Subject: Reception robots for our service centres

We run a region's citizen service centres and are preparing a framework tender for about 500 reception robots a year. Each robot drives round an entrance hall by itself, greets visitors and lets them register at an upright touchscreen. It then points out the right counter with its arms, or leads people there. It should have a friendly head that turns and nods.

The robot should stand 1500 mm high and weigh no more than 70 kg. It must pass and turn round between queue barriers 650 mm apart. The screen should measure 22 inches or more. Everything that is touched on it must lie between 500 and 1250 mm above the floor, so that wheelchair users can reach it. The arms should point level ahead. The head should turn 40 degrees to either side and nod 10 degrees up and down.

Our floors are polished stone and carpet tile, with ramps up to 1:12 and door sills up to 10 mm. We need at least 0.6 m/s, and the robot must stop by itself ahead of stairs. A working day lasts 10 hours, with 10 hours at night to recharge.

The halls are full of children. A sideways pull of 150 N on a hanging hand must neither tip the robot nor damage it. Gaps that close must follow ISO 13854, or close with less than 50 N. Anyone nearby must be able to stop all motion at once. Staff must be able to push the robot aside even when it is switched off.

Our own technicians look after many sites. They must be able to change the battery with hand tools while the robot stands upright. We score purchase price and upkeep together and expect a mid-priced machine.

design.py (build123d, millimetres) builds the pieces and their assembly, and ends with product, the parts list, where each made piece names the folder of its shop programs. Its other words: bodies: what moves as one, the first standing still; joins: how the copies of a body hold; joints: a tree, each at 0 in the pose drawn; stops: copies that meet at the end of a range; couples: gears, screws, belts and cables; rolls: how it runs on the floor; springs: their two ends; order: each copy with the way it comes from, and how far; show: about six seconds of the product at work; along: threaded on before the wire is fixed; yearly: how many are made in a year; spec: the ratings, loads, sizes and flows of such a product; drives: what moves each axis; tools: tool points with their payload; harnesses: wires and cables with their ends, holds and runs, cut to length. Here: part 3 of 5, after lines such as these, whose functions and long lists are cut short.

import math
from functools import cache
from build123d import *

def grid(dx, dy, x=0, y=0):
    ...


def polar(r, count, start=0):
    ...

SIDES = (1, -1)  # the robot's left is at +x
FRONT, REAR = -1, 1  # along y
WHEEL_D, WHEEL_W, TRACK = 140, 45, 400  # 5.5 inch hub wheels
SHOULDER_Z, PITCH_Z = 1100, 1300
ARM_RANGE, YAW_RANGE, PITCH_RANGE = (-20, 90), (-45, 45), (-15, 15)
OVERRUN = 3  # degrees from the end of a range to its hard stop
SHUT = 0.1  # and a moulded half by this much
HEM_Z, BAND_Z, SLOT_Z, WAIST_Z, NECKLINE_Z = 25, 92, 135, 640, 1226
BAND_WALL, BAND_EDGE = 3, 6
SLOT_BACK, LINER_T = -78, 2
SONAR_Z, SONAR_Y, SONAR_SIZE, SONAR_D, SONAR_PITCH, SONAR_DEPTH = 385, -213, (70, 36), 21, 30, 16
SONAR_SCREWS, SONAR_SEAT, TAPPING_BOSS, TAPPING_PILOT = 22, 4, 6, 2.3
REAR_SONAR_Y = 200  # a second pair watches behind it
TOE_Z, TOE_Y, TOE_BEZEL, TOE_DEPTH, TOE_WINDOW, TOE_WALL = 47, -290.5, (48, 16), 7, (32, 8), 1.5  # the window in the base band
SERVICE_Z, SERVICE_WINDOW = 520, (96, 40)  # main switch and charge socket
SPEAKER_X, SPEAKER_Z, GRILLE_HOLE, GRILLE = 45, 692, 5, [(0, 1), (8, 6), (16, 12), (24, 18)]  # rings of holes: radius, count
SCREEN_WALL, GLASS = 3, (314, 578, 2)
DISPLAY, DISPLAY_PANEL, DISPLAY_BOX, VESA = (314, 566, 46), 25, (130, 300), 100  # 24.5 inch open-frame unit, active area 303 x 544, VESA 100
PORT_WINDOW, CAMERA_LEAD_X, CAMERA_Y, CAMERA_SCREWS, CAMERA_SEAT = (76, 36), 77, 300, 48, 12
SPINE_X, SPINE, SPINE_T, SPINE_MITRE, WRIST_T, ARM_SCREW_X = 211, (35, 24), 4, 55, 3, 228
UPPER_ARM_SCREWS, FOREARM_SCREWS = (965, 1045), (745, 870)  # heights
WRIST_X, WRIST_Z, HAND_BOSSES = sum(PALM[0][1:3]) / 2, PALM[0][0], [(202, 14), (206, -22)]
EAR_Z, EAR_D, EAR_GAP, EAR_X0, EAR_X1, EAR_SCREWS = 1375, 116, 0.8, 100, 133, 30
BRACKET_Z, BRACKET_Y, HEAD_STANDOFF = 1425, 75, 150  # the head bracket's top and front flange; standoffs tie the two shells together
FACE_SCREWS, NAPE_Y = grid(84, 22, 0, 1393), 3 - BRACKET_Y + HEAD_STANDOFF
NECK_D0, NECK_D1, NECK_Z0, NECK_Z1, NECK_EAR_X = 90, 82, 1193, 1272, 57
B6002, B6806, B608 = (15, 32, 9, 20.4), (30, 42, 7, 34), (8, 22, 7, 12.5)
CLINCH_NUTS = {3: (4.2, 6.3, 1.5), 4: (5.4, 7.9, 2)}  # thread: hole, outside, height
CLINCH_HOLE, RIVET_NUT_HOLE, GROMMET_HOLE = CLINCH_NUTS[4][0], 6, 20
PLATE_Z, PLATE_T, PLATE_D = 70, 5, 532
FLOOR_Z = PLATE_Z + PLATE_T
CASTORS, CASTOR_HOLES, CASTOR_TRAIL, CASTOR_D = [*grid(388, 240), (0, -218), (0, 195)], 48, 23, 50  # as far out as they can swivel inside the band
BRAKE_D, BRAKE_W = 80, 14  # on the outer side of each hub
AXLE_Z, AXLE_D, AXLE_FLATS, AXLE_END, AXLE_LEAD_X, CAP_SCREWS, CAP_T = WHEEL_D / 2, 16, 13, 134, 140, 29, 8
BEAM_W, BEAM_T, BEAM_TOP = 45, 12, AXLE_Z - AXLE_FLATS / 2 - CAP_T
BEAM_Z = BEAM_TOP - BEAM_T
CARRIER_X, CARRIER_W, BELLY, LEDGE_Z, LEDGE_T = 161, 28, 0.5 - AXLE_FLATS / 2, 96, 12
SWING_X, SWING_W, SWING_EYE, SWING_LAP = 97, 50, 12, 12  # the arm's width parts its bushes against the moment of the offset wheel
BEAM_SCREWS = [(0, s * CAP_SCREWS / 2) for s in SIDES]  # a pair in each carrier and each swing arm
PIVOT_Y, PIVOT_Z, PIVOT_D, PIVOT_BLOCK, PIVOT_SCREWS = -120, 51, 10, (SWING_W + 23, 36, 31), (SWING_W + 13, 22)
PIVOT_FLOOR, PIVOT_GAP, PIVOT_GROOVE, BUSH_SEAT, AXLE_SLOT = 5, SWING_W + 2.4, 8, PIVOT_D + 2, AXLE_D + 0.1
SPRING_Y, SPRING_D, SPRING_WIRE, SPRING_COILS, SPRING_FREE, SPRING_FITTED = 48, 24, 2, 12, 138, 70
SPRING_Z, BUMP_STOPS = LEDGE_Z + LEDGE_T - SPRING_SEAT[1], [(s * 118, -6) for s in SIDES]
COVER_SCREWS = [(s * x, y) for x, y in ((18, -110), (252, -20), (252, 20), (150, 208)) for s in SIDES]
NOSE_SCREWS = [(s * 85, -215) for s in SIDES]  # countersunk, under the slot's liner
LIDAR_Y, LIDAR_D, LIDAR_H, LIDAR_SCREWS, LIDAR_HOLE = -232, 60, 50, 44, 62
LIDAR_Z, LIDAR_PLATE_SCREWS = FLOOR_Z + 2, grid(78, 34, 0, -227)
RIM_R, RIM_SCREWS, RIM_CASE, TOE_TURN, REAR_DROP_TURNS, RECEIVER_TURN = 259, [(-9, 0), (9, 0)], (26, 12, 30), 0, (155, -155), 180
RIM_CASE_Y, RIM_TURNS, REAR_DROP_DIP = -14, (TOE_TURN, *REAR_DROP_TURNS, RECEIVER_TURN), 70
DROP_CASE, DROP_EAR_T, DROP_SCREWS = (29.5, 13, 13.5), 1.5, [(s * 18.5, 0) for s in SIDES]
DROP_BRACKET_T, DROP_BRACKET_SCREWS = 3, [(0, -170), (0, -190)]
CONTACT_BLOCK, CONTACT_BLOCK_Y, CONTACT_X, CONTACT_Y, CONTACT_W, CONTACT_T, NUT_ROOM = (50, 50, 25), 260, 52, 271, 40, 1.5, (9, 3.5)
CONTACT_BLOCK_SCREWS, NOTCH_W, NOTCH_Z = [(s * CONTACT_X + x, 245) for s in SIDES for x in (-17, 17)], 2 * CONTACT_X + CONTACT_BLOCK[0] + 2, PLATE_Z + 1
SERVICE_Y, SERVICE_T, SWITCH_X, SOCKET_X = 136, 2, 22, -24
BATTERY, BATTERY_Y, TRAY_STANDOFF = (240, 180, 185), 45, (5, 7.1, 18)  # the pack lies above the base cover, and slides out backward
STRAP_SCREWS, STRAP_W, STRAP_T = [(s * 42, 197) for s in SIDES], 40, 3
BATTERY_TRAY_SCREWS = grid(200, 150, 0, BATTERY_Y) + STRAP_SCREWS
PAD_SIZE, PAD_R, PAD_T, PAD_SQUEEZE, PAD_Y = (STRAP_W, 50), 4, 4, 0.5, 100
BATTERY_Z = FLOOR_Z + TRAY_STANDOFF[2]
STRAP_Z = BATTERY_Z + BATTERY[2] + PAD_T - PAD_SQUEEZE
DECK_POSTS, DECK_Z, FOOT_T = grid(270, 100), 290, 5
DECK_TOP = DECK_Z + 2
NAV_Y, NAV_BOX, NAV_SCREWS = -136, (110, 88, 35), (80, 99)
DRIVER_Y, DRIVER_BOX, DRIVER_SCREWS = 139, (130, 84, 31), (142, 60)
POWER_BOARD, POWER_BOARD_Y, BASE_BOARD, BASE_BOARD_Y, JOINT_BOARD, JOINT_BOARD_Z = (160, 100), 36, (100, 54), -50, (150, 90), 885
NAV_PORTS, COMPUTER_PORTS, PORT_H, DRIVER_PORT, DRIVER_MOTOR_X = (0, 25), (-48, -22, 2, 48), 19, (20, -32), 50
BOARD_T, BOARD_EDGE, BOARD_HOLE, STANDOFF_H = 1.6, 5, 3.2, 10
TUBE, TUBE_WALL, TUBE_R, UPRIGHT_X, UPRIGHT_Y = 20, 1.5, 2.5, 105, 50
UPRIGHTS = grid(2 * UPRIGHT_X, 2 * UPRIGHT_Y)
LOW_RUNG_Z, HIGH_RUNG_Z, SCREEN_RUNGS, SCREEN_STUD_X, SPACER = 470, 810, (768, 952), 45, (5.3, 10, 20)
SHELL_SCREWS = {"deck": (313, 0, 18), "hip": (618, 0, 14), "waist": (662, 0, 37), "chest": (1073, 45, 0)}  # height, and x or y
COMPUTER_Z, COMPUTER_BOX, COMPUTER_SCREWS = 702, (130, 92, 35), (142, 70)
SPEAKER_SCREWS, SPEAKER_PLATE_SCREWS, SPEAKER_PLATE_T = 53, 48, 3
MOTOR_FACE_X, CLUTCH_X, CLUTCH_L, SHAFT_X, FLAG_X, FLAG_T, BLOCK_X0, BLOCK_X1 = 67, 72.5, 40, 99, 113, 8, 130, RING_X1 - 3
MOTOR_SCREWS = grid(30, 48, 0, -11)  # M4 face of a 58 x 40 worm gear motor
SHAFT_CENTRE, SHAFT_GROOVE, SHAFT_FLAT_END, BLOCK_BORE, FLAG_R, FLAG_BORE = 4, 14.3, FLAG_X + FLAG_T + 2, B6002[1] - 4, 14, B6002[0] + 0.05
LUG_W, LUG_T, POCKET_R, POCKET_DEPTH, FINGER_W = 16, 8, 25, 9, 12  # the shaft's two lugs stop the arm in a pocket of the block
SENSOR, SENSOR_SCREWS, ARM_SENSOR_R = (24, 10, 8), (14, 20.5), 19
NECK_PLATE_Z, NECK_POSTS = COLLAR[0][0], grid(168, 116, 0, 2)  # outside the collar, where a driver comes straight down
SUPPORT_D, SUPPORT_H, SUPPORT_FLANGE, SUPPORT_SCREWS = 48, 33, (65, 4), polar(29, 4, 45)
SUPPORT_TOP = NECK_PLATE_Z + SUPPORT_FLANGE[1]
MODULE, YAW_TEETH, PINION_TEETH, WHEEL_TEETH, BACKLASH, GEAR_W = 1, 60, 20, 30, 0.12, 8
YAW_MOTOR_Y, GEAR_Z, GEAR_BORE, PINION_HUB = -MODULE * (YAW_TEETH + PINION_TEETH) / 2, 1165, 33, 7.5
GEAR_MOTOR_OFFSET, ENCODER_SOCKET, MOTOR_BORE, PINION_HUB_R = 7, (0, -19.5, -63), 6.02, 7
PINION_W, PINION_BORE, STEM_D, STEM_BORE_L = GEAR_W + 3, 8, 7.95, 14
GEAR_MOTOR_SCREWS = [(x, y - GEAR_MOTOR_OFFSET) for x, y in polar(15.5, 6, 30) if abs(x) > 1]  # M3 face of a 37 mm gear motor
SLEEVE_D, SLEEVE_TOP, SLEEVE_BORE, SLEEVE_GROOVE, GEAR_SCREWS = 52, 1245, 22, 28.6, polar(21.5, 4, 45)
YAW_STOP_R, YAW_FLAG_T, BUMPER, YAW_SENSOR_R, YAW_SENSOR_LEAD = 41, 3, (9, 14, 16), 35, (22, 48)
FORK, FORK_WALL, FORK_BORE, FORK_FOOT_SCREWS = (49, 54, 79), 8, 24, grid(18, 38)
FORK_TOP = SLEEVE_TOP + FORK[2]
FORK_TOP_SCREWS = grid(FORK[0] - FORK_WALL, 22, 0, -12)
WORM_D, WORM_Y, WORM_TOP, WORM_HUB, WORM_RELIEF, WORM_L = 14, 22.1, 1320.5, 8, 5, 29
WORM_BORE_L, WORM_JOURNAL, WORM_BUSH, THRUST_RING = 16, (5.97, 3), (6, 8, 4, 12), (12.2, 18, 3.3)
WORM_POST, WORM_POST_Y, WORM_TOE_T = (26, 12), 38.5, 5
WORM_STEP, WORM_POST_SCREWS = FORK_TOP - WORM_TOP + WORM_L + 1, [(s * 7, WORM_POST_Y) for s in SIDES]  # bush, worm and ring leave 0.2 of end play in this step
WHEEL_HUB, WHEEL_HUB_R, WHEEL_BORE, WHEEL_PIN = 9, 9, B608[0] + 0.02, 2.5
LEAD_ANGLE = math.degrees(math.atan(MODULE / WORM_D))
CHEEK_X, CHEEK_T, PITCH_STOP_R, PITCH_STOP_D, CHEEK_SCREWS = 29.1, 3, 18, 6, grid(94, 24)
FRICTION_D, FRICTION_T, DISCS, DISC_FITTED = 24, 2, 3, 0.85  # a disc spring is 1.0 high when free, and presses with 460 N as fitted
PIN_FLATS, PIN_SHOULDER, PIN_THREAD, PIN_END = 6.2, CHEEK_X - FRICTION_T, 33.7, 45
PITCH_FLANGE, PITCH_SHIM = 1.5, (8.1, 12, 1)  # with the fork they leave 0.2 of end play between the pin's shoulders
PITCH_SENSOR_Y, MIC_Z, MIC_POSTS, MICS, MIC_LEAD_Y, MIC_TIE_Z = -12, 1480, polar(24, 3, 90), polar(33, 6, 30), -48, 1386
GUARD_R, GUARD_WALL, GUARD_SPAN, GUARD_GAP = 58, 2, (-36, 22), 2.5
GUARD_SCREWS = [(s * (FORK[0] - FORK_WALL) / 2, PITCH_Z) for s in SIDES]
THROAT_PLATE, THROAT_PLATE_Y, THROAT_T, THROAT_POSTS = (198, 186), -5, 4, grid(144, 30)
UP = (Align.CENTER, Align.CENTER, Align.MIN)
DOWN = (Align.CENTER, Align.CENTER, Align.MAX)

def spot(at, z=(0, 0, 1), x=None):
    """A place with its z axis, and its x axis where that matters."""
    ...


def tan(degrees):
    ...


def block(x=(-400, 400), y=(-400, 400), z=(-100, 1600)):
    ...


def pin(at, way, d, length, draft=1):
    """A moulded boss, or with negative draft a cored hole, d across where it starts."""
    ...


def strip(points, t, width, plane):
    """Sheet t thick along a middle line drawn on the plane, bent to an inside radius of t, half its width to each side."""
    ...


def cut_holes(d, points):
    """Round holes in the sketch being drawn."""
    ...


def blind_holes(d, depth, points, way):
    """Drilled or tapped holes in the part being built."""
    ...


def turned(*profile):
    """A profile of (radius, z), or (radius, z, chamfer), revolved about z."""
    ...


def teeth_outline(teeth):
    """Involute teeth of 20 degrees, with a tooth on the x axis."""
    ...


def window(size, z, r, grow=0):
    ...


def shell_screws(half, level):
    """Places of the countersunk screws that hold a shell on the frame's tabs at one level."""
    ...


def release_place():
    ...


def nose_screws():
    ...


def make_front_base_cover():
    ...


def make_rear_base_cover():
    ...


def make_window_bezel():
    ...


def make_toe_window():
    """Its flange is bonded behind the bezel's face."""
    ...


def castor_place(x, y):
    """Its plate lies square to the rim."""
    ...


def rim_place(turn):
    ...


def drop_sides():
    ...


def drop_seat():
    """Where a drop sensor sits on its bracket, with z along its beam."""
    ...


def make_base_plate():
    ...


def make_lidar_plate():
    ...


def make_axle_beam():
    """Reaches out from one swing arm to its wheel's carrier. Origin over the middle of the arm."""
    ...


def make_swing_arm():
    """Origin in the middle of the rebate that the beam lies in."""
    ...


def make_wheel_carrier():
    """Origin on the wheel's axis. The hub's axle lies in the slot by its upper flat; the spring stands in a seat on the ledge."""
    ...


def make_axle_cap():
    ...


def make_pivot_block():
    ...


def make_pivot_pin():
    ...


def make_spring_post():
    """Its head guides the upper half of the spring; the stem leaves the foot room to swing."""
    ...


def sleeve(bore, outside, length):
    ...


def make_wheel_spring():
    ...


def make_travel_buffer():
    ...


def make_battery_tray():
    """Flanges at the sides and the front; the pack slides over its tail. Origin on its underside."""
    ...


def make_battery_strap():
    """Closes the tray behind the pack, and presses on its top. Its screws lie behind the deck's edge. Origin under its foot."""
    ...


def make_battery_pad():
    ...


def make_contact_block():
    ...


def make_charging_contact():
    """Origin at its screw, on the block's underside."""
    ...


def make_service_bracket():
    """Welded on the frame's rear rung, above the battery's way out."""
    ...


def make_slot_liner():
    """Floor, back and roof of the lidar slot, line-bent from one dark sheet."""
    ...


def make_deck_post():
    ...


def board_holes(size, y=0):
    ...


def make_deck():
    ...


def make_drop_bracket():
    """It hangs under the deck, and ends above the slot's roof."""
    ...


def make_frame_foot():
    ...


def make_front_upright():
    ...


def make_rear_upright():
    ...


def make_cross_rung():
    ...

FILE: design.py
@cache
def make_pitch_motor_plate():
    front, back = -FORK[1] / 2 - 1, WORM_POST_Y + WORM_POST[1] / 2 + 1
    with BuildPart() as plate:
        with BuildSketch():
            with Locations((0, (front + back) / 2)):
                RectangleRounded(FORK[0] + 2, back - front, 4)
            cut_holes(12.2, [(0, WORM_Y)])
            cut_holes(3.4, FORK_TOP_SCREWS + [(x, WORM_Y + y) for x, y in GEAR_MOTOR_SCREWS])
            cut_holes(4.5, WORM_POST_SCREWS)
            cut_holes(2, [(CHEEK_X - 1 - r, PITCH_SENSOR_Y) for r in SENSOR_SCREWS])
        extrude(amount=3)
    return plate.part


@cache
def make_worm_bracket():
    """Origin under the motor's plate. Its toe carries the bush for the worm's free end; top and toe are milled in one set-up."""
    (w, t), toe, height = WORM_POST, WORM_Y - 7.5, WORM_STEP + WORM_TOE_T
    with BuildPart() as bracket:
        add(block((-w / 2, w / 2), (toe, WORM_POST_Y + t / 2), (-height, 0)))
        fillet(bracket.edges().filter_by(Axis.Z), 3)
        add(block(y=(0, WORM_POST_Y - t / 2), z=(-WORM_STEP, 0)), mode=Mode.SUBTRACT)
        blind_holes(WORM_BUSH[1], height, [(0, WORM_Y)], (0, 0, -1))
        blind_holes(4, 13, WORM_POST_SCREWS, (0, 0, -1))
    return bracket.part


def make_thrust_ring():
    return sleeve(*THRUST_RING)


@cache
def make_pitch_pin():
    """Flats drive the friction washers; both ends are threaded M6."""
    half = [(B608[0] / 2, PIN_THREAD, 0.3), (3, PIN_THREAD), (3, PIN_END, 0.6), (0, PIN_END)]
    with BuildPart() as shaft:
        add(turned(*[(r, -z, *rest) for r, z, *rest in half[::-1]], *half))
        add([block(x=(s * PIN_FLATS / 2, s * 9), z=(e * PIN_SHOULDER, e * PIN_END)) for s in SIDES for e in SIDES], mode=Mode.SUBTRACT)
        blind_holes(WHEEL_PIN, B608[0], [(B608[0] / 2, 0, (GEAR_W + WHEEL_HUB) / 2)], (-1, 0, 0))
    return shaft.part


@cache
def make_friction_washer():
    with BuildPart() as washer:
        with BuildSketch():
            Circle(FRICTION_D / 2)
            with BuildSketch(mode=Mode.SUBTRACT):
                Circle(B608[0] / 2 + 0.1)
                Rectangle(PIN_FLATS + 0.2, 10, mode=Mode.INTERSECT)
        extrude(amount=FRICTION_T)
    return washer.part


@cache
def make_worm_wheel():
    twist = math.degrees(GEAR_W * tan(LEAD_ANGLE) / (MODULE * WHEEL_TEETH / 2))
    with BuildPart() as wheel:
        add(Solid.extrude_linear_with_rotation(teeth_outline(WHEEL_TEETH), (0, 0, 0), (0, 0, GEAR_W), twist))
        Cylinder(WHEEL_HUB_R, GEAR_W + WHEEL_HUB, align=UP)
        Hole(WHEEL_BORE / 2)
        blind_holes(WHEEL_PIN, 2 * WHEEL_HUB_R, [(WHEEL_HUB_R, 0, GEAR_W + WHEEL_HUB / 2)], (-1, 0, 0))
    return wheel.part


@cache
def make_worm():
    """Single start, right hand; z runs from the journal's shoulder to the top of the hub."""
    lead, tip, root, length = math.pi * MODULE, WORM_D / 2 + MODULE, WORM_D / 2 - 1.25 * MODULE, WORM_L - WORM_HUB - WORM_RELIEF
    flank = [(r, lead / 4 + (r - WORM_D / 2) * tan(20)) for r in (root, tip + 0.3)]
    section = Face(Wire.make_polygon([(r, 0, -z) for r, z in flank] + [(r, 0, z) for r, z in flank[::-1]]))
    groove = Solid.sweep(section, Wire([Edge.make_helix(lead, lead, WORM_D / 2)]), is_frenet=True)
    with BuildPart() as worm:
        add(turned((0, 0), (tip, 0, 1), (tip, length), (root - 0.2, length), (root - 0.2, WORM_L), (0, WORM_L)))
        for k in range(-1, math.ceil(length / lead)):
            add(Pos(0, 0, k * lead) * groove, mode=Mode.SUBTRACT)
        with Locations((0, 0, WORM_L)):
            Cylinder(tip, WORM_HUB, align=DOWN)
        add(turned((0, 0), (WORM_JOURNAL[0] / 2, 0), (WORM_JOURNAL[0] / 2, -WORM_JOURNAL[1], 0.3), (0, -WORM_JOURNAL[1])))
        blind_holes(MOTOR_BORE, WORM_BORE_L, [(0, 0, WORM_L)], (0, 0, -1))
        blind_holes(3, 9, [(0, 0, WORM_L - WORM_HUB / 2)], (0, -1, 0))
    return worm.part


@cache
def make_head_cheek():
    """Origin on the pitch axis. Friction washers grip it from both sides, and the arc slot bounds the nod."""
    top, middle = BRACKET_Z - 3 - PITCH_Z, CHEEK_X + CHEEK_T / 2
    swing = PITCH_RANGE[1] + OVERRUN
    with BuildPart() as cheek:
        with BuildSketch(Plane.YZ.offset(CHEEK_X)):
            Circle(PITCH_STOP_R + 8)
            Polygon((12, 0), (12, top - 55), (20, top - 30), (-20, top - 30), (-12, top - 55), (-12, 0), align=None)
            cut_holes(B608[0] + 0.2, [(0, 0)])
            SlotArc(Edge.make_circle(PITCH_STOP_R, start_angle=270 - swing, end_angle=270 + swing), PITCH_STOP_D + 0.6, mode=Mode.SUBTRACT)
        extrude(amount=CHEEK_T)
        add(strip([(middle, top - 30), (middle, top - CHEEK_T / 2), (CHEEK_SCREWS[1][0] + 8, top - CHEEK_T / 2)], CHEEK_T, 40, Plane.XZ))
        blind_holes(CLINCH_HOLE, CHEEK_T, [(x, y, top) for x, y in CHEEK_SCREWS if x > 0], (0, 0, -1))
    return cheek.part


@cache
def make_head_bracket():
    """A plate with three flanges: for the shells and the ear caps. Origin on its top."""
    low, ear = FACE_SCREWS[0][1] - BRACKET_Z - 9, EAR_Z - BRACKET_Z
    with BuildPart() as bracket:
        add(strip([(0, -1.5), (1.5 - BRACKET_Y, -1.5), (1.5 - BRACKET_Y, low)], 3, 104, Plane.YZ))
        extrude(window((52, 60), 6, 6), amount=-3)
        add(strip([(1.5 - EAR_X0, ear - 9), (1.5 - EAR_X0, -1.5), (EAR_X0 - 1.5, -1.5), (EAR_X0 - 1.5, ear - 9)], 3, 46, Plane.XZ))
        blind_holes(4.5, 3, CHEEK_SCREWS + THROAT_POSTS, (0, 0, -1))
        blind_holes(CLINCH_NUTS[3][0], 3, MIC_POSTS, (0, 0, -1))
        blind_holes(GROMMET_HOLE, 3, [(0, MIC_LEAD_Y)], (0, 0, -1))
        blind_holes(6.5, 3, [(s * 6, -BRACKET_Y, MIC_TIE_Z - BRACKET_Z) for s in SIDES], (0, 1, 0))  # for a cable tie
        blind_holes(4.5, 3, [(x, -BRACKET_Y, z - BRACKET_Z) for x, z in FACE_SCREWS], (0, 1, 0))
        for s in SIDES:
            blind_holes(4.5, 3, [(s * EAR_X0, e * EAR_SCREWS / 2, ear) for e in SIDES], (-s, 0, 0))
    return bracket.part


def guard_seats():
    return [(x, FORK[1] / 2, z - PITCH_Z) for x, z in GUARD_SCREWS]


def guard_zone():
    """Between the guard's two rims, which have draft."""
    (low, high), lean = GUARD_SPAN, 2 * GUARD_R * tan(1)
    corners = [(SHUT, low), (2 * GUARD_R, low + lean), (2 * GUARD_R, high - lean), (SHUT, high)]
    return Solid.extrude(Face(Wire.make_polygon([(-2 * GUARD_R, y, z) for y, z in corners])), (4 * GUARD_R, 0, 0))


@cache
def make_neck_guard():
    """Half of the ball, with two screw wells. Origin where the neck's axes cross."""
    with BuildPart() as guard:
        Sphere(GUARD_R)
        add(guard_zone(), mode=Mode.INTERSECT)
        add(Solid.make_sphere(GUARD_R - GUARD_WALL).cut(*[pin(at, (0, 1, 0), 10, 40) for at in guard_seats()]), mode=Mode.SUBTRACT)
        add([pin((x, y + GUARD_WALL, z), (0, 1, 0), 6.4, 40) + pin((x, y - 1, z), (0, 1, 0), 3.4, 4) for x, y, z in guard_seats()], mode=Mode.SUBTRACT)
    return guard.part


@cache
def make_throat_plate():
    with BuildPart() as plate:
        with BuildSketch():
            with Locations((0, THROAT_PLATE_Y)):
                SlotOverall(*THROAT_PLATE, rotation=90)
            Circle(GUARD_R + GUARD_GAP, mode=Mode.SUBTRACT)
            cut_holes(4.5, THROAT_POSTS)
        extrude(amount=THROAT_T)
    return plate.part


# ---- Standard parts

def hexagon(flats, z, height, mode=Mode.ADD):
    """A hexagon prism in the part being built."""
    add(Solid.extrude(Face(Wire.make_polygon([(x, y, z) for x, y in polar(flats / math.sqrt(3), 6)])), (0, 0, height)), mode=mode)


@cache
def cap_screw(d, length):  # ISO 4762
    head, key = {2: (3.8, 1.5), 3: (5.5, 2.5), 4: (7, 3), 5: (8.5, 4), 6: (10, 5), 8: (13, 6)}[d]
    with BuildPart() as screw:
        add(turned((0, -length), (d / 2, -length, d / 10), (d / 2, 0), (head / 2, 0), (head / 2, d, d / 10), (0, d)))
        hexagon(key, d / 2, d, Mode.SUBTRACT)
    return screw.part


@cache
def button_screw(d, length):  # ISO 7380
    head, key = {3: (5.7, 2), 4: (7.6, 2.5), 5: (9.5, 3)}[d]
    with BuildPart() as screw:
        add(turned((0, -length), (d / 2, -length, d / 10), (d / 2, 0), (head / 2, 0), (head / 2, 0.08 * d), (0.4 * head, 0.32 * d), (0.22 * head, 0.55 * d), (0, 0.55 * d)))
        hexagon(key, 0.2 * d, d, Mode.SUBTRACT)
    return screw.part


@cache
def countersunk_screw(d, length):  # ISO 10642
    with BuildPart() as screw:
        add(turned((0, -length), (d / 2, -length, d / 10), (d / 2, -0.62 * d), (1.12 * d, 0), (0, 0)))
        hexagon(2.5, -1.8, d, Mode.SUBTRACT)
    return screw.part


@cache
def hexagon_bolt(d, length, flats):  # ISO 4017
    with BuildPart() as bolt:
        add(turned((0, -length), (d / 2, -length, d / 10), (d / 2, 0), (0, 0)))
        hexagon(flats, 0, 0.7 * d)
    return bolt.part


@cache
def set_screw(d, length):  # ISO 4026
    with BuildPart() as screw:
        add(turned((0, -length), (d / 2, -length, 0.12 * d), (d / 2, 0), (0, 0)))
        hexagon(d / 2, -d / 2, d, Mode.SUBTRACT)
    return screw.part


@cache
def tapping_screw(d, length):
    with BuildPart() as screw:
        add(turned((0, -length), (d / 10, -length), (d / 2, 0.8 * d - length), (d / 2, 0), (0.95 * d, 0), (0.95 * d, 0.83 * d, d / 3), (0, 0.83 * d)))
        with Locations(*[Location((0, 0, 0.83 * d), (0, 0, a)) for a in (0, 90)]):
            Box(d, d / 5, d, mode=Mode.SUBTRACT)
    return screw.part


@cache
def nut(d, flats, height):
    with BuildPart() as hex_nut:
        hexagon(flats, 0, height)
        Hole(d / 2)
    return hex_nut.part


@cache
def lock_nut(d):  # ISO 7040
    flats, height, overall = {5: (8, 4.7, 6.2), 6: (10, 5.2, 7)}[d]
    with BuildPart() as hex_nut:
        add(nut(d, flats, height))
        add(turned((d / 2, height), (0.47 * flats, height), (0.4 * flats, overall), (d / 2, overall)))
    return hex_nut.part


@cache
def clinch_nut(d):
    shank, outside, height = CLINCH_NUTS[d]
    with BuildPart() as round_nut:
        add(turned((d / 2, -0.9), (shank / 2, -0.9), (shank / 2, 0), (outside / 2, 0), (outside / 2, height), (d / 2, height)))
    return round_nut.part


@cache
def make_rivet_nut():
    """Without the collar that setting folds behind the wall."""
    with BuildPart() as round_nut:
        add(turned((2.35, 1), (4.5, 1), (4.5, 0), (RIVET_NUT_HOLE / 2, 0), (RIVET_NUT_HOLE / 2, -10, 0.4), (2, -10), (2, -5.5), (2.35, -5.5)))
    return round_nut.part


@cache
def spring_pin(d, length):  # ISO 8752
    with BuildPart() as tube:
        add(turned((0.3 * d, 0), (d / 2, 0, d / 10), (d / 2, -length, d / 10), (0.3 * d, -length)))
        add(block(x=(-0.06 * d, 0.06 * d), y=(-d, 0)), mode=Mode.SUBTRACT)
    return tube.part


@cache
def make_disc_spring():  # DIN 2093, as fitted; origin at half its height
    with BuildPart() as disc:
        add(turned((6.25, -DISC_FITTED / 2), (6.25, 0.7 - DISC_FITTED / 2), (3.1, DISC_FITTED / 2), (3.1, DISC_FITTED / 2 - 0.7)))
    return disc.part


@cache
def grommet(panel):
    """Four sprung fingers catch behind the panel."""
    r = GROMMET_HOLE / 2
    with BuildPart() as ring:
        add(turned((r - 1.5, 1.5, 0.6), (r + 2, 1.5, 0.6), (r + 2, 0), (r, 0), (r, -panel), (r + 0.5, -panel), (r - 0.5, -panel - 3), (r - 1.5, -panel - 3)))
        with PolarLocations(r, 4):
            Box(5, 4, panel + 3, align=DOWN, mode=Mode.SUBTRACT)
    return ring.part


@cache
def brass_insert(d, length):
    with BuildPart() as bush:
        Cylinder(d / 2 + 0.5, length, align=DOWN)
        Hole(d / 2)
    return bush.part


@cache
def rod(d, z0, z1):
    with BuildPart() as bar:
        add(turned((0, z0), (d / 2, z0, 0.4), (d / 2, z1, 0.4), (0, z1)))
    return bar.part


@cache
def male_standoff(d, flats, length, stud, depth=9):
    with BuildPart() as standoff:
        hexagon(flats, 0, length)
        Cylinder(d / 2, stud, align=DOWN)
        blind_holes(d, depth, [(0, 0, length)], (0, 0, -1))
    return standoff.part


@cache
def female_standoff(d, flats, length, depth=9):
    with BuildPart() as standoff:
        hexagon(flats, 0, length)
        blind_holes(d, depth, [(0, 0, 0), (0, 0, length - depth)], (0, 0, 1))
    return standoff.part


@cache
def retaining_ring(groove, outside, t, gap):
    with BuildPart() as ring:
        add(sleeve(groove, outside, t))
        add(block(x=(0, outside), y=(-gap / 2, gap / 2)), mode=Mode.SUBTRACT)
    return ring.part


@cache
def circlip(d):  # DIN 471
    groove, t, lug, back, eye, wide, gap = {15: (SHAFT_GROOVE, 1, 3.6, 2.2, 1.7, 3.4, 3.3), 30: (SLEEVE_GROOVE, 1.5, 5, 3.5, 2, 4, 4.2)}[d]
    r = groove / 2
    with BuildPart() as ring:
        with BuildSketch():
            with Locations((0, 0.2 * back)):
                Circle(r + 0.8 * back)
            Rectangle(gap + 2 * wide, r + lug, align=(Align.CENTER, Align.MAX))
            Circle(r + lug, mode=Mode.INTERSECT)
            Circle(r, mode=Mode.SUBTRACT)
            Rectangle(gap, groove, align=(Align.CENTER, Align.MAX), mode=Mode.SUBTRACT)
            cut_holes(eye, [(s * (gap + wide) / 2, -math.sqrt((r + lug - eye) ** 2 - (gap + wide) ** 2 / 4)) for s in SIDES])
        extrude(amount=t)
    return ring.part


@cache
def inner_ring(size):
    bore, _, width, land = size
    with BuildPart() as ring:
        add(turned((bore / 2, 0, 0.3), (land / 2, 0), (land / 2, width), (bore / 2, width, 0.3)))
    return ring.part


@cache
def outer_ring(size, flange=0):
    """With its balls and seals."""
    _, outside, width, land = size
    lip = [(outside / 2, width - flange), (outside / 2 + flange, width - flange), (outside / 2 + flange, width)] if flange else [(outside / 2, width, 0.3)]
    with BuildPart() as ring:
        add(turned((land / 2 + 0.05, 0.3), (outside / 2 - 2, 0.3), (outside / 2 - 2, 0), (outside / 2, 0, 0.3), *lip,
                   (outside / 2 - 2, width), (outside / 2 - 2, width - 0.3), (land / 2 + 0.05, width - 0.3)))
    return ring.part


@cache
def flanged_bush(bore, outside, length, flange):
    r = bore / 2 + 0.02
    with BuildPart() as bush:
        add(turned((r, 1), (flange / 2, 1), (flange / 2, 0), (outside / 2, 0), (outside / 2, 1 - length, 0.3), (r, 1 - length)))
    return bush.part


# ---- Bought units

@cache
def make_castor_plate():
    with BuildPart() as plate:
        with BuildSketch():
            RectangleRounded(60, 60, 5)
            cut_holes(6.2, grid(CASTOR_HOLES, CASTOR_HOLES))
        extrude(amount=-2)
        add(turned((0, -1), (14.4, -2), (18.4, -5.6), (4, -5.6), (4, -12.2), (5.8, -12.2), (3.6, -14), (0, -14)))  # upper race and king pin
    return plate.part

@cache
def make_castor_fork():
    axle = CASTOR_D / 2 - PLATE_Z
    with BuildPart() as fork:
        add(strip([(-13.5, -60), (-13.5, -11), (13.5, -11), (13.5, -60)], 2, 100, Plane.YZ))
        with BuildSketch(Plane.XZ) as side:
            Polygon((20, -9), (-20, -9), (-CASTOR_TRAIL - 11, axle - 8), (-CASTOR_TRAIL + 4, axle - 8), (20, -18), align=None)
            fillet(side.vertices().group_by(Axis.Y)[0], 7)
        extrude(amount=20, both=True, mode=Mode.INTERSECT)
        add(turned((0, -10), (20, -10), (18.4, -5.65), (0, -5.65)))  # lower race
        blind_holes(8.2, 13, [(0, 0, 0)], (0, 0, -1))
        with Locations(spot((-CASTOR_TRAIL, 0, axle), (0, 1, 0))):
            add(turned((0, -18), (5, -18), (5, -14), (3, -14), (3, 14), (5, 14), (5, 18), (0, 18)))
    return fork.part


@cache
def make_castor_wheel():
    half = [(3.1, 12.3), (7.4, 12.3), (7.4, 4), (16.5, 4), (16.5, 10), (CASTOR_D / 2, 10, 2.5)]
    with BuildPart() as wheel:
        add(turned(*half, *[(r, -z, *rest) for r, z, *rest in half[::-1]]))
    return wheel.part


@cache
def make_hub_stator():
    """Axle, with the windings on it. z runs outward from the wheel's middle, y is up."""
    end, shoulder = AXLE_END - TRACK / 2, CARRIER_X + CARRIER_W / 2 - TRACK / 2
    with BuildPart() as stator:
        add(turned((0, end), (AXLE_D / 2, end, 0.8), (AXLE_D / 2, -14), (48, -14), (48, 14), (AXLE_D / 2, 14), (AXLE_D / 2, 19), (0, 19)))
        add([block(y=(s * AXLE_FLATS / 2, s * 20), z=(-100, shoulder)) for s in SIDES], mode=Mode.SUBTRACT)
    return stator.part


@cache
def make_hub_rotor():
    """Its outer cover houses the spring-applied brake."""
    w, bore = WHEEL_W / 2, AXLE_D / 2 + 0.05
    with BuildPart() as rotor:
        add(turned((bore, -w), (20, -w), (24, 2 - w), (57, 2 - w), (57, w - 2), (BRAKE_D / 2, w - 2), (BRAKE_D / 2, w + BRAKE_W, 2), (0, w + BRAKE_W),
                   (0, 19.5), (bore, 19.5), (bore, 14.05), (48.5, 14.05), (48.5, -14.05), (bore, -14.05)))
        add([Solid.make_cylinder(3, 1.5, Plane((x, y, w - 2))) for x, y in polar(51, 6)])  # the cover's screws
    return rotor.part


@cache
def make_hub_tyre():
    with BuildPart() as tyre:
        add(turned((57, -WHEEL_W / 2), (WHEEL_D / 2, -WHEEL_W / 2, 4), (WHEEL_D / 2, WHEEL_W / 2, 4), (57, WHEEL_W / 2)))
        add([turned((WHEEL_D / 2 - 2, z - 1), (WHEEL_D, z - 1), (WHEEL_D, z + 1), (WHEEL_D / 2 - 2, z + 1)) for z in (-7, 7)], mode=Mode.SUBTRACT)
    return tyre.part


@cache
def make_shoulder_motor():
    """58 x 40 worm gear motor, its motor and encoder hanging toward -y."""
    with BuildPart() as motor:
        extrude(window((40, 58), -11, 3), amount=-33)
        Cylinder(6.5, 1, align=UP)
        with Locations(spot((0, -40, -16.5), (0, -1, 0))):
            add(turned((0, 0), (15.75, 0), (15.75, 52, 1), (14, 52), (14, 64, 1), (0, 64)))
        add(block((-8, 8), (-110, -104), (-19.5, -13.5)))  # socket for six wires
        Hole(4.05)
        blind_holes(4, 6, MOTOR_SCREWS, (0, 0, -1))
    return motor.part


@cache
def d_shaft(d, flat, z0, z1):
    with BuildPart() as shaft:
        add(rod(d, z0, z1))
        add(block(y=(flat - d / 2, d), z=(z1 - 12, z1)), mode=Mode.SUBTRACT)
    return shaft.part


@cache
def make_slip_clutch():
    """Friction torque limiter, with its setting nut and a tongue for the Oldham disc."""
    with BuildPart() as clutch:
        add(turned((0, 19), (16, 19), (16, 22), (15, 22), (15, 24), (16, 24), (16, 28), (14, 28), (14, CLUTCH_L, 0.5), (7.52, CLUTCH_L, 0.4), (7.52, 25), (0, 25)))
        add(block((-3, 3), (-15, 15), (16, 19)))
        blind_holes(4, 16, [(0, 0, CLUTCH_L - 6)], (0, 1, 0))
    return clutch.part


@cache
def make_clutch_disc():
    with BuildPart() as disc:
        add(rod(32, 11.1, 18.9))
        add([block(y=(-3, 3), z=(0, 14.1)), block(x=(-3, 3), z=(15.9, 20))], mode=Mode.SUBTRACT)
    return disc.part


@cache
def make_clutch_hub():
    with BuildPart() as hub:
        add(turned((4.02, 0, 0.4), (12, 0, 0.5), (12, 8.5), (16, 8.5), (16, 11), (0, 11), (0, 10.5), (4.02, 10.5)))
        add(block((-15, 15), (-3, 3), (11, 14)))
        blind_holes(4, 16, [(0, 0, 5.5)], (0, 1, 0))
    return hub.part


@cache
def make_gear_motor():
    """37 mm spur gear motor with its encoder."""
    with BuildPart() as motor:
        with Locations((0, -GEAR_MOTOR_OFFSET)):
            add(turned((0, 0), (18.5, 0), (18.5, -22), (17.25, -22), (17.25, -52.8, 1.5), (5, -52.8), (5, -55.3), (16.25, -55.3), (16.25, -56.9), (7, -56.9), (7, -65.8), (0, -65.8)))
        with Locations(ENCODER_SOCKET):
            Box(16, 7, 7, align=UP)
        Cylinder(6, 6, align=UP)
        Cylinder(3.03, 12, mode=Mode.SUBTRACT)
        blind_holes(3, 3.6, GEAR_MOTOR_SCREWS, (0, 0, -1))
    return motor.part


@cache
def proximity_switch(face, way):
    """Flat inductive switch; a shallow round marks its sensing face."""
    with BuildPart() as sensor:
        Box(*SENSOR, align=(Align.MIN, Align.CENTER, Align.MIN))
        chamfer(sensor.edges().filter_by(Axis.Z), 0.8)
        blind_holes(2.3, SENSOR[2], [(r, 0) for r in SENSOR_SCREWS], (0, 0, 1))
        blind_holes(6, 0.2, [face], way)
    return sensor.part


def make_home_sensor():
    return proximity_switch((5, 0, SENSOR[2]), (0, 0, -1))


def make_nod_sensor():
    return proximity_switch((0, 0, SENSOR[2] / 2), (1, 0, 0))


def make_battery():
    with BuildPart() as pack:
        Box(*BATTERY, align=UP)
        fillet(pack.edges().filter_by(Axis.Z), 8)
        chamfer(pack.faces().sort_by(Axis.Z)[-1].edges(), 2)
        add(block((50, 70), (BATTERY[1] / 2, BATTERY[1] / 2 + 4), (134, 146)))  # XT60 socket
    return pack.part


def make_lidar():
    with BuildPart() as lidar:
        extrude(window((LIDAR_D, LIDAR_D), 0, 6), amount=11)
        r = LIDAR_D / 2 - 0.2
        add(turned((0, 11), (r, 11), (r, 17), (r - 1, 18), (r - 1, LIDAR_H - 7), (r, LIDAR_H - 6), (r, LIDAR_H, 1.5), (0, LIDAR_H)))
        blind_holes(3, 7, grid(LIDAR_SCREWS, LIDAR_SCREWS), (0, 0, 1))
    return lidar.part


@cache
def rim_sensor(eyes, dip=0):
    """Origin between its screws. The case hangs outside the plate's rim and looks along -y, or dip degrees downward."""
    (w, depth, height), look = RIM_CASE, Vector(0, -1, -tan(dip))
    face = Vector(0, RIM_CASE_Y, 3 - height) if dip else Vector(0, RIM_CASE_Y - depth / 2, TOE_Z - PLATE_Z)
    with BuildPart() as sensor:
        with Locations((0, RIM_CASE_Y)):
            Box(w, depth, height, align=DOWN)
        if dip:
            split(bisect_by=Plane(face, z_dir=look), keep=Keep.BOTTOM)
        add(block((-w / 2, w / 2), (RIM_CASE_Y, 4.5), (-3, 0)))
        add([Solid.make_cylinder(2.5, 1, Plane(face + Vector(x, 0, 0), z_dir=look)) for x in eyes])
        blind_holes(3.4, 3, RIM_SCREWS, (0, 0, -1))
    return sensor.part


def make_dock_receiver():
    return rim_sensor((-8, 0, 8))


def make_toe_sensor():
    return rim_sensor((-8, 8))


def make_rear_drop_sensor():
    """It sees the floor under the hem, 45 behind the tail castor. The robot backs at 0.2 m/s at most, and stops from that in 25."""
    return rim_sensor((-8, 8), REAR_DROP_DIP)


@cache
def make_drop_sensor():
    """It looks along z; the socket is on top."""
    w, h, depth = DROP_CASE
    with BuildPart() as sensor:
        with BuildSketch():
            SlotCenterToCenter(2 * DROP_SCREWS[0][0], 7.5)
            cut_holes(3.2, DROP_SCREWS)
        extrude(amount=DROP_EAR_T)
        Box(w, h, depth - 1, align=UP)
        with GridLocations(20, 0, 2, 1):
            Cylinder(3.5, depth, align=UP)
        add(block((-5, 5), (0, h / 2 + 5), (1, 7)))
    return sensor.part


def make_sonar():
    with BuildPart() as sonar:
        add(block((-28, 28), (-14.5, 14.5), (SONAR_SEAT - BOARD_T, SONAR_SEAT)))
        add(block((-6, 6), (-3, 3), (SONAR_SEAT - 8, SONAR_SEAT)))
        with GridLocations(SONAR_PITCH, 0, 2, 1):
            add(turned((0, SONAR_SEAT), (SONAR_D / 2, SONAR_SEAT), (SONAR_D / 2, SONAR_DEPTH + 0.5), (8.5, SONAR_DEPTH + 0.5), (7, SONAR_DEPTH - 1), (0, SONAR_DEPTH - 1)))
        blind_holes(3.2, 2, [(0, s * SONAR_SCREWS / 2, SONAR_SEAT) for s in SIDES], (0, 0, -1))
    return sonar.part


def make_camera():
    with BuildPart() as camera:
        Box(CAMERA_SCREWS + 10, 12, BOARD_T, align=DOWN)
        Box(10, 10, CAMERA_SEAT - 4, align=UP)
        Cylinder(2.9, CAMERA_SEAT - 0.5, align=UP)
        add(block((6, 16), (-6, 0), (-7, 0)))
        blind_holes(3.2, BOARD_T, [(s * CAMERA_SCREWS / 2, 0) for s in SIDES], (0, 0, -1))
    return camera.part


def make_touch_glass():
    """The display's own front: it comes bonded on, with its tail inside the unit."""
    with BuildPart() as glass:
        extrude(window(GLASS[:2], 0, 3), amount=-GLASS[2])
    return glass.part


def make_display():
    with BuildPart() as display:
        Box(*DISPLAY[:2], DISPLAY_PANEL, align=DOWN)
        extrude(window(DISPLAY_BOX, 0, 5), amount=-DISPLAY[2])
        blind_holes(4, 8, [(x, y, -DISPLAY[2]) for x, y in grid(VESA, VESA)], (0, 0, 1))
    return display.part


def cased_unit(size, screws, sockets):
    """A finned aluminium case on a flanged base. sockets: (middle of the mouth, size)."""
    with BuildPart() as unit:
        Box(*size, align=UP)
        chamfer(unit.edges().filter_by(Axis.Z), 2)
        with Locations((0, 0, size[2])), GridLocations(8, 0, 8, 1):
            Box(4, size[1] / 2, 4, align=DOWN, mode=Mode.SUBTRACT)
        extrude(window([max(a, b + 10) for a, b in zip(size, screws)], 0, 4), amount=2)
        blind_holes(4.5, 2, grid(*screws), (0, 0, 1))
        for at, socket in sockets:
            with Locations(at):
                Box(*socket)
    return unit.part


def make_navigation_computer():
    return cased_unit(NAV_BOX, NAV_SCREWS, [((s * NAV_BOX[0] / 2, y, PORT_H), (2, 18, 14)) for s in SIDES for y in NAV_PORTS])


def make_interaction_computer():
    return cased_unit(COMPUTER_BOX, COMPUTER_SCREWS, [((x, s * COMPUTER_BOX[1] / 2, PORT_H), (20, 2, 14)) for s in SIDES for x in COMPUTER_PORTS])


def make_wheel_driver():
    top = DRIVER_BOX[2]
    return cased_unit(DRIVER_BOX, DRIVER_SCREWS, [socket for s in SIDES for socket in (((s * DRIVER_MOTOR_X, 0, top), (12, 29, 8)), ((s * DRIVER_PORT[0], DRIVER_PORT[1], top), (18, 10, 8)))])


@cache
def make_speaker():
    with BuildPart() as speaker:
        with BuildSketch():
            RectangleRounded(66, 66, 8)
            cut_holes(3.6, grid(SPEAKER_SCREWS, SPEAKER_SCREWS))
        extrude(amount=1)
        add(turned((0, 3), (31, 3), (31, 1), (30, 0), (18, -19), (22.5, -19), (22.5, -33, 1), (0, -33)))
        add(turned((0, -7), (5, -8), (9, -11), (27, 1), (27, 4), (0, 4)), mode=Mode.SUBTRACT)  # cone and dust cap
        add(block((-9, 9), (-27, -20), (-13, -11)))  # solder tags
    return speaker.part


def make_microphone_ring():
    with BuildPart() as ring:
        Cylinder(38, BOARD_T, align=UP)
        with Locations(*MICS):
            Cylinder(3, 6, align=UP)  # capsules
        add(block((-6, 6), (-36, -30), (-6, 0)))
        blind_holes(3.2, BOARD_T, MIC_POSTS, (0, 0, 1))
    return ring.part


def make_stop_head():
    """Mushroom, collar and threaded barrel."""
    with BuildPart() as head:
        add(turned((0, -14), (11, -14), (11, 0), (14.75, 0), (14.75, 11, 1), (9, 11), (9, 20), (20, 20, 1), (20, 33), (14, 38), (0, 39)))
    return head.part


def make_stop_contacts():
    """Fixing ring and two contact blocks. Origin on the panel's back."""
    with BuildPart() as contacts:
        add(turned((11, 0), (14.5, 0), (14.5, -15), (0, -15), (0, -12), (11, -12)))
        add([block((-19, 19), (s * 0.2, s * 10.2), (-44, -14)) for s in SIDES])
    return contacts.part


def make_release_button():
    """Button, bezel, threaded barrel and switch block."""
    with BuildPart() as button:
        add(turned((0, -26), (7, -26), (7, -15), (8, -15), (8, 0), (9, 0), (9, 2, 0.8), (6.1, 2), (6.1, 1), (6, 1), (6, 2.3), (0, 2.3)))
        add([block((x - 0.25, x + 0.25), (-1.4, 1.4), (-33, -26)) for x in (-4, 4)])  # 2.8 mm tabs
    return button.part


def make_main_switch():
    with BuildPart() as switch:
        Box(31, 25, 2, align=UP)
        Box(28.5, 22, 20, align=DOWN)
        add(block((-14.75, 14.75), (-4, 4), (-SERVICE_T - 2, -SERVICE_T)))  # its catches
        with Locations(Location((0, 0, 1.5), (0, 10, 0))):
            Box(23, 18, 5)
        add([block((x - 0.4, x + 0.4), (-3.15, 3.15), (-28, -20)) for x in (-7, 7)])  # 6.3 mm tabs
    return switch.part


def make_charge_socket():
    with BuildPart() as socket:
        add(turned((0, -14), (6, -14), (6, -9), (8, -9), (8, 0), (9.5, 0), (9.5, 2), (8, 2), (8, 7, 0.4), (6.3, 7), (6.3, 0), (0, 0)))
        with GridLocations(6, 0, 2, 1):
            Cylinder(1, 5, align=UP)
    return socket.part


# ---- Assembly

X, Y, Z = Vector(1, 0, 0), Vector(0, 1, 0), Vector(0, 0, 1)


def level(points, z, way=Z):
    """Places on a level plane, with z up or down."""
    return [spot((x, y, z), way, X) for x, y in points]


def wall(points, y, way=Y):
    """Places (x, z) on an upright plane, with z to the rear or the front, and y up."""
    return [spot((x, y, z), way, Z.cross(way)) for x, z in points]


def outward(side, x, y, z):
    """A place with z pointing out to that side, and y up."""
    return spot((side * x, y, z), side * X, side * Y)


def behind(places, depth):
    """Places so far behind these, facing the other way."""
    return [place * spot((0, 0, -depth), -Z, X) for place in places]


def within(frames, places):
    return [frame * place for frame in frames for place in places]


SHOULDERS = [outward(s, 0, 0, SHOULDER_Z) for s in SIDES]
SONARS = [spot((0, y - half * SONAR_DEPTH, SONAR_Z), half * Y, X) for half, y in ((FRONT, SONAR_Y), (REAR, REAR_SONAR_Y))]
DROP_SENSORS, RELEASE = within(drop_sides(), [drop_seat()]), Plane(release_place())
FRAME_FRONT, FRAME_REAR = TUBE / 2 - UPRIGHT_Y, UPRIGHT_Y - TUBE / 2  # inner faces of the uprights
COMPUTER = wall([(0, COMPUTER_Z)], FRAME_FRONT + 2)[0]
JOINT_PANEL = wall([(0, JOINT_BOARD_Z)], FRAME_REAR - 2)[0]
SPEAKER_PANEL = wall([(0, SPEAKER_Z)], FRAME_REAR + TUBE + 1)[0]
YAW_MOTOR, PITCH_MOTOR = Pos(0, YAW_MOTOR_Y, NECK_PLATE_Z - 3), spot((0, WORM_Y, FORK_TOP + 3), -Z, -X)
WORM_TURN = 270 - 360 * (PITCH_Z + GEAR_W / 2 * tan(LEAD_ANGLE) - WORM_TOP + WORM_L) / (math.pi * MODULE)  # its groove takes a tooth of the wheel
PITCH_PIN = spot((0, 0, PITCH_Z), X, -Y)
HOME_SENSORS = [*within(SHOULDERS, [spot((0, -ARM_SENSOR_R, BLOCK_X0), -Z, -Y)]), spot((0, YAW_SENSOR_R, NECK_PLATE_Z), Z, Y)]
NOD_SENSOR = spot((CHEEK_X - 1, PITCH_SENSOR_Y, FORK_TOP + 3), Z, -X)
SHELL_LEVELS = [(half, name) for name in SHELL_SCREWS for half in (FRONT, REAR)]

if __name__ == "__main__":
    castors = [Location((x, y, PLATE_Z), (0, 0, -90)) for x, y in CASTORS]
    hubs = [outward(s, TRACK / 2, 0, AXLE_Z) for s in SIDES]
    swings, carriers = ([Pos(s * x, 0, 0) for s in SIDES] for x in (SWING_X, CARRIER_X))
    pivots = [outward(s, SWING_X, PIVOT_Y, PIVOT_Z) for s in SIDES]
    springs = [(s * CARRIER_X, SPRING_Y) for s in SIDES]
    castor_plates = [castor_place(x, y) for x, y in CASTORS]
    toe_window = wall([(0, TOE_Z)], TOE_Y + TOE_DEPTH, -Y)[0]
    contacts, block_z = [(s * CONTACT_X, CONTACT_Y) for s in SIDES], PLATE_Z - CONTACT_BLOCK[2]
    deck_boards = board_holes(POWER_BOARD, POWER_BOARD_Y) + board_holes(BASE_BOARD, BASE_BOARD_Y)
    standoffs = level(deck_boards, DECK_Z) + within([JOINT_PANEL], level(board_holes(JOINT_BOARD), 0))
    rungs = [(-UPRIGHT_Y, LOW_RUNG_Z), (UPRIGHT_Y, LOW_RUNG_Z), *[(-UPRIGHT_Y, z) for z in SCREEN_RUNGS]]
    screen_studs = wall([(s * SCREEN_STUD_X, z) for z in SCREEN_RUNGS for s in SIDES], FRAME_FRONT - TUBE + TUBE_WALL)
    skin_screws = [place for half, name in SHELL_LEVELS for place in shell_screws(half, name)]
    unit_screws = level(grid(*NAV_SCREWS, 0, NAV_Y) + grid(*DRIVER_SCREWS, 0, DRIVER_Y), DECK_TOP + 2) + within([COMPUTER], level(grid(*COMPUTER_SCREWS), 2))
    speaker_plate_screws = within([SPEAKER_PANEL], level(grid(2 * UPRIGHT_X, SPEAKER_PLATE_SCREWS), 0))
    arm_screws = [(s * ARM_SCREW_X, z) for s in SIDES for z in UPPER_ARM_SCREWS + FOREARM_SCREWS]
    wrists = [(s * x, y) for s in SIDES for x, y in HAND_BOSSES]
    neck_ears = [(s * NECK_EAR_X, 0) for s in SIDES]
    pinion = Location((0, YAW_MOTOR_Y, GEAR_Z - 0.5), (0, 0, 180 / PINION_TEETH))  # a gap faces the gear
    worm = Location((0, WORM_Y, WORM_TOP - WORM_L), (0, 0, WORM_TURN))
    pitch_ends = [outward(s, 0, 0, PITCH_Z) for s in SIDES]
    ears = [outward(s, EAR_X0, 0, EAR_Z) for s in SIDES]
    ear_screws = within(ears, level([(s * EAR_SCREWS / 2, 0) for s in SIDES], 0, -Z))
    shoulder_bearings = within(SHOULDERS, [Pos(0, 0, z) for z in (BLOCK_X0, BLOCK_X1 - POCKET_DEPTH - B6002[2])])
    yaw_bearings = [Pos(0, 0, SUPPORT_TOP - z) for z in (SUPPORT_H - 2, B6806[2])]
    pitch_bearings = within(pitch_ends, [Pos(0, 0, FORK[0] / 2 + PITCH_FLANGE - B608[2])])
    spring_seats = within(pitch_ends, [Pos(0, 0, CHEEK_X + CHEEK_T + FRICTION_T)]) + [pinion * Pos(0, 0, PINION_W + FRICTION_T)]

    assembly = Compound(children=[
        Pos(0, 0, PLATE_Z) * make_base_plate(),  # Base plate-1
        *[p * make_castor_plate() for p in castor_plates],  # Castor plate
        *[p * make_castor_fork() for p in castors],  # Castor fork
        *[p * spot((-CASTOR_TRAIL, 0, CASTOR_D / 2 - PLATE_Z), Y) * make_castor_wheel() for p in castors],  # Castor wheel
        *[p * button_screw(5, 8) for p in within(castor_plates, level(grid(CASTOR_HOLES, CASTOR_HOLES), -2, -Z))],  # Castor screw
        *[p * make_hub_stator() for p in hubs],  # Hub stator
        *[p * make_hub_rotor() for p in hubs],  # Hub rotor
        *[p * make_hub_tyre() for p in hubs],  # Hub tyre
        *[spot((s * SWING_X, 0, BEAM_Z + BEAM_T / 2), Z, s * X) * make_axle_beam() for s in SIDES],  # Axle beam
        *[p * Pos(0, 0, AXLE_Z) * make_wheel_carrier() for p in carriers],  # Wheel carrier
        *[p * Pos(0, 0, BEAM_TOP) * make_axle_cap() for p in carriers],  # Axle cap
        *[p * cap_screw(6, 35) for p in within(carriers, level(BEAM_SCREWS, BEAM_Z, -Z))],  # Axle screw
        *[p * Pos(0, 0, BEAM_Z) * make_swing_arm() for p in swings],  # Swing arm
        *[p * cap_screw(6, 25) for p in within(swings, level(BEAM_SCREWS, BEAM_Z - SWING_LAP, -Z))],  # Beam screw
        *[p * spot((0, PIVOT_Y, PLATE_Z), -Z, X) * make_pivot_block() for p in swings],  # Pivot block
        *[p * cap_screw(5, 14) for p in within(swings, level(grid(*PIVOT_SCREWS, 0, PIVOT_Y), FLOOR_Z))],  # Pivot screw
        *[p * flanged_bush(PIVOT_D, BUSH_SEAT, 10, 18) for p in within(pivots, [spot((0, 0, s * SWING_W / 2), s * Z) for s in SIDES])],  # Pivot bush
        *[p * Pos(0, 0, PIVOT_BLOCK[0] / 2) * make_pivot_pin() for p in pivots],  # Pivot pin
        *[p * Location((0, 0, -PIVOT_BLOCK[0] / 2 - 1.12), (0, 0, -90)) * retaining_ring(PIVOT_GROOVE, 16, 1, 6.6) for p in pivots],  # Pivot clip
        *[p * make_spring_post() for p in level(springs, FLOOR_Z)],  # Spring post
        *[p * cap_screw(4, 16) for p in level(springs, PLATE_Z, -Z)],  # Spring post screw
        *[p * make_wheel_spring() for p in level(springs, SPRING_Z)],  # Wheel spring
        *[p * make_travel_buffer() for p in level(springs, FLOOR_Z) + level(BUMP_STOPS, BEAM_TOP)],  # Travel buffer
        Pos(0, 0, BATTERY_Z - 2) * make_battery_tray(),  # Battery tray-1
        *[p * sleeve(*TRAY_STANDOFF) for p in level(BATTERY_TRAY_SCREWS, BATTERY_Z, -Z)],  # Tray standoff
        *[p * button_screw(5, 12) for p in level(BATTERY_TRAY_SCREWS, PLATE_Z, -Z)],  # Battery tray screw
        Pos(0, BATTERY_Y, BATTERY_Z) * make_battery(),  # Battery-1
        Pos(0, PAD_Y, STRAP_Z - PAD_T) * make_battery_pad(),  # Battery pad-1
        Pos(0, 0, BATTERY_Z) * make_battery_strap(),  # Battery strap-1
        *[p * button_screw(5, 12) for p in level(STRAP_SCREWS, BATTERY_Z + STRAP_T)],  # Strap screw
        *[Pos(s * CONTACT_X, CONTACT_BLOCK_Y, block_z) * make_contact_block() for s in SIDES],  # Contact block
        *[p * cap_screw(5, 30) for p in level(CONTACT_BLOCK_SCREWS, block_z, -Z)],  # Contact block screw
        *[p * make_charging_contact() for p in level(contacts, block_z)],  # Charging contact
        *[p * hexagon_bolt(4, 35, 7) for p in level(contacts, block_z - CONTACT_T, -Z)],  # Contact screw
        *[p * nut(4, 7, 3.2) for z in (block_z, PLATE_Z, PLATE_Z + 4) for p in level(contacts, z)],  # Contact nut
        Pos(0, 0, FLOOR_Z) * make_lidar_plate(),  # Lidar plate-1
        *[Pos(at) * grommet(3) for at in ((*YAW_SENSOR_LEAD, NECK_PLATE_Z), (0, MIC_LEAD_Y, BRACKET_Z))],  # Grommet
        rim_place(RECEIVER_TURN) * make_dock_receiver(),  # Dock receiver-1
        rim_place(TOE_TURN) * make_toe_sensor(),  # Toe sensor-1
        *[rim_place(turn) * make_rear_drop_sensor() for turn in REAR_DROP_TURNS],  # Rear drop sensor
        *[p * cap_screw(3, 8) for p in within(map(rim_place, RIM_TURNS), level(RIM_SCREWS, -3, -Z))],  # Rim sensor screw
        Pos(0, LIDAR_Y, LIDAR_Z) * make_lidar(),  # Lidar-1
        *[p * cap_screw(3, 8) for p in level(grid(LIDAR_SCREWS, LIDAR_SCREWS, 0, LIDAR_Y), FLOOR_Z, -Z)],  # Lidar screw
        *[p * cap_screw(4, 8) for p in level(LIDAR_PLATE_SCREWS, LIDAR_Z)],  # Lidar plate screw
        Pos(0, SERVICE_Y, LOW_RUNG_Z + TUBE / 2) * make_service_bracket(),  # Service bracket-1
        wall([(SWITCH_X, SERVICE_Z)], SERVICE_Y)[0] * make_main_switch(),  # Main switch-1
        wall([(SOCKET_X, SERVICE_Z)], SERVICE_Y)[0] * make_charge_socket(),  # Charge socket-1
        wall([(SOCKET_X, SERVICE_Z)], SERVICE_Y - SERVICE_T - 3)[0] * nut(16, 19, 3),  # Socket nut-1
        *[p * male_standoff(4, 7, BAND_Z - BAND_WALL - FLOOR_Z, 6) for p in level(COVER_SCREWS + NOSE_SCREWS, FLOOR_Z)],  # Cover standoff
        Pos() * make_front_base_cover(),  # Front base cover-1
        Pos() * make_rear_base_cover(),  # Rear base cover-1
        *[p * countersunk_screw(4, 10) for p in nose_screws()],  # Nose screw
        toe_window * make_window_bezel(),  # Window bezel-1
        toe_window * Pos(0, 0, TOE_DEPTH - 2 * TOE_WALL) * make_toe_window(),  # Toe window-1
        Pos() * make_slot_liner(),  # Slot liner-1
        *[p * button_screw(4, 10) for p in level(COVER_SCREWS[:2], BAND_Z + LINER_T) + level(COVER_SCREWS[2:], BAND_Z)],  # Cover screw
        *[p * make_deck_post() for p in level(DECK_POSTS, FLOOR_Z)],  # Deck post
        *[p * cap_screw(8, 20) for p in level(DECK_POSTS, PLATE_Z, -Z) + level(DECK_POSTS, DECK_TOP + FOOT_T)],  # Post bolt
        Pos(0, 0, DECK_Z) * make_deck(),  # Deck-1
        *[p * make_drop_bracket() for p in drop_sides()],  # Drop bracket
        *[p * cap_screw(4, 8) for p in within(drop_sides(), level(DROP_BRACKET_SCREWS, DECK_TOP))],  # Drop bracket screw
        *[p * make_drop_sensor() for p in DROP_SENSORS],  # Drop sensor
        *[p * button_screw(3, 6) for p in within(DROP_SENSORS, level(DROP_SCREWS, DROP_EAR_T))],  # Drop sensor screw
        *[spot((s * UPRIGHT_X, 0, DECK_TOP), Z, s * X) * make_frame_foot() for s in SIDES],  # Frame foot
        *[p * make_front_upright() for p in level(UPRIGHTS[:2], DECK_TOP + FOOT_T)],  # Front upright
        *[p * make_rear_upright() for p in level(UPRIGHTS[2:], DECK_TOP + FOOT_T)],  # Rear upright
        *[spot((TUBE / 2 - UPRIGHT_X, y, z), X, -Z) * make_cross_rung() for y, z in rungs],  # Cross rung
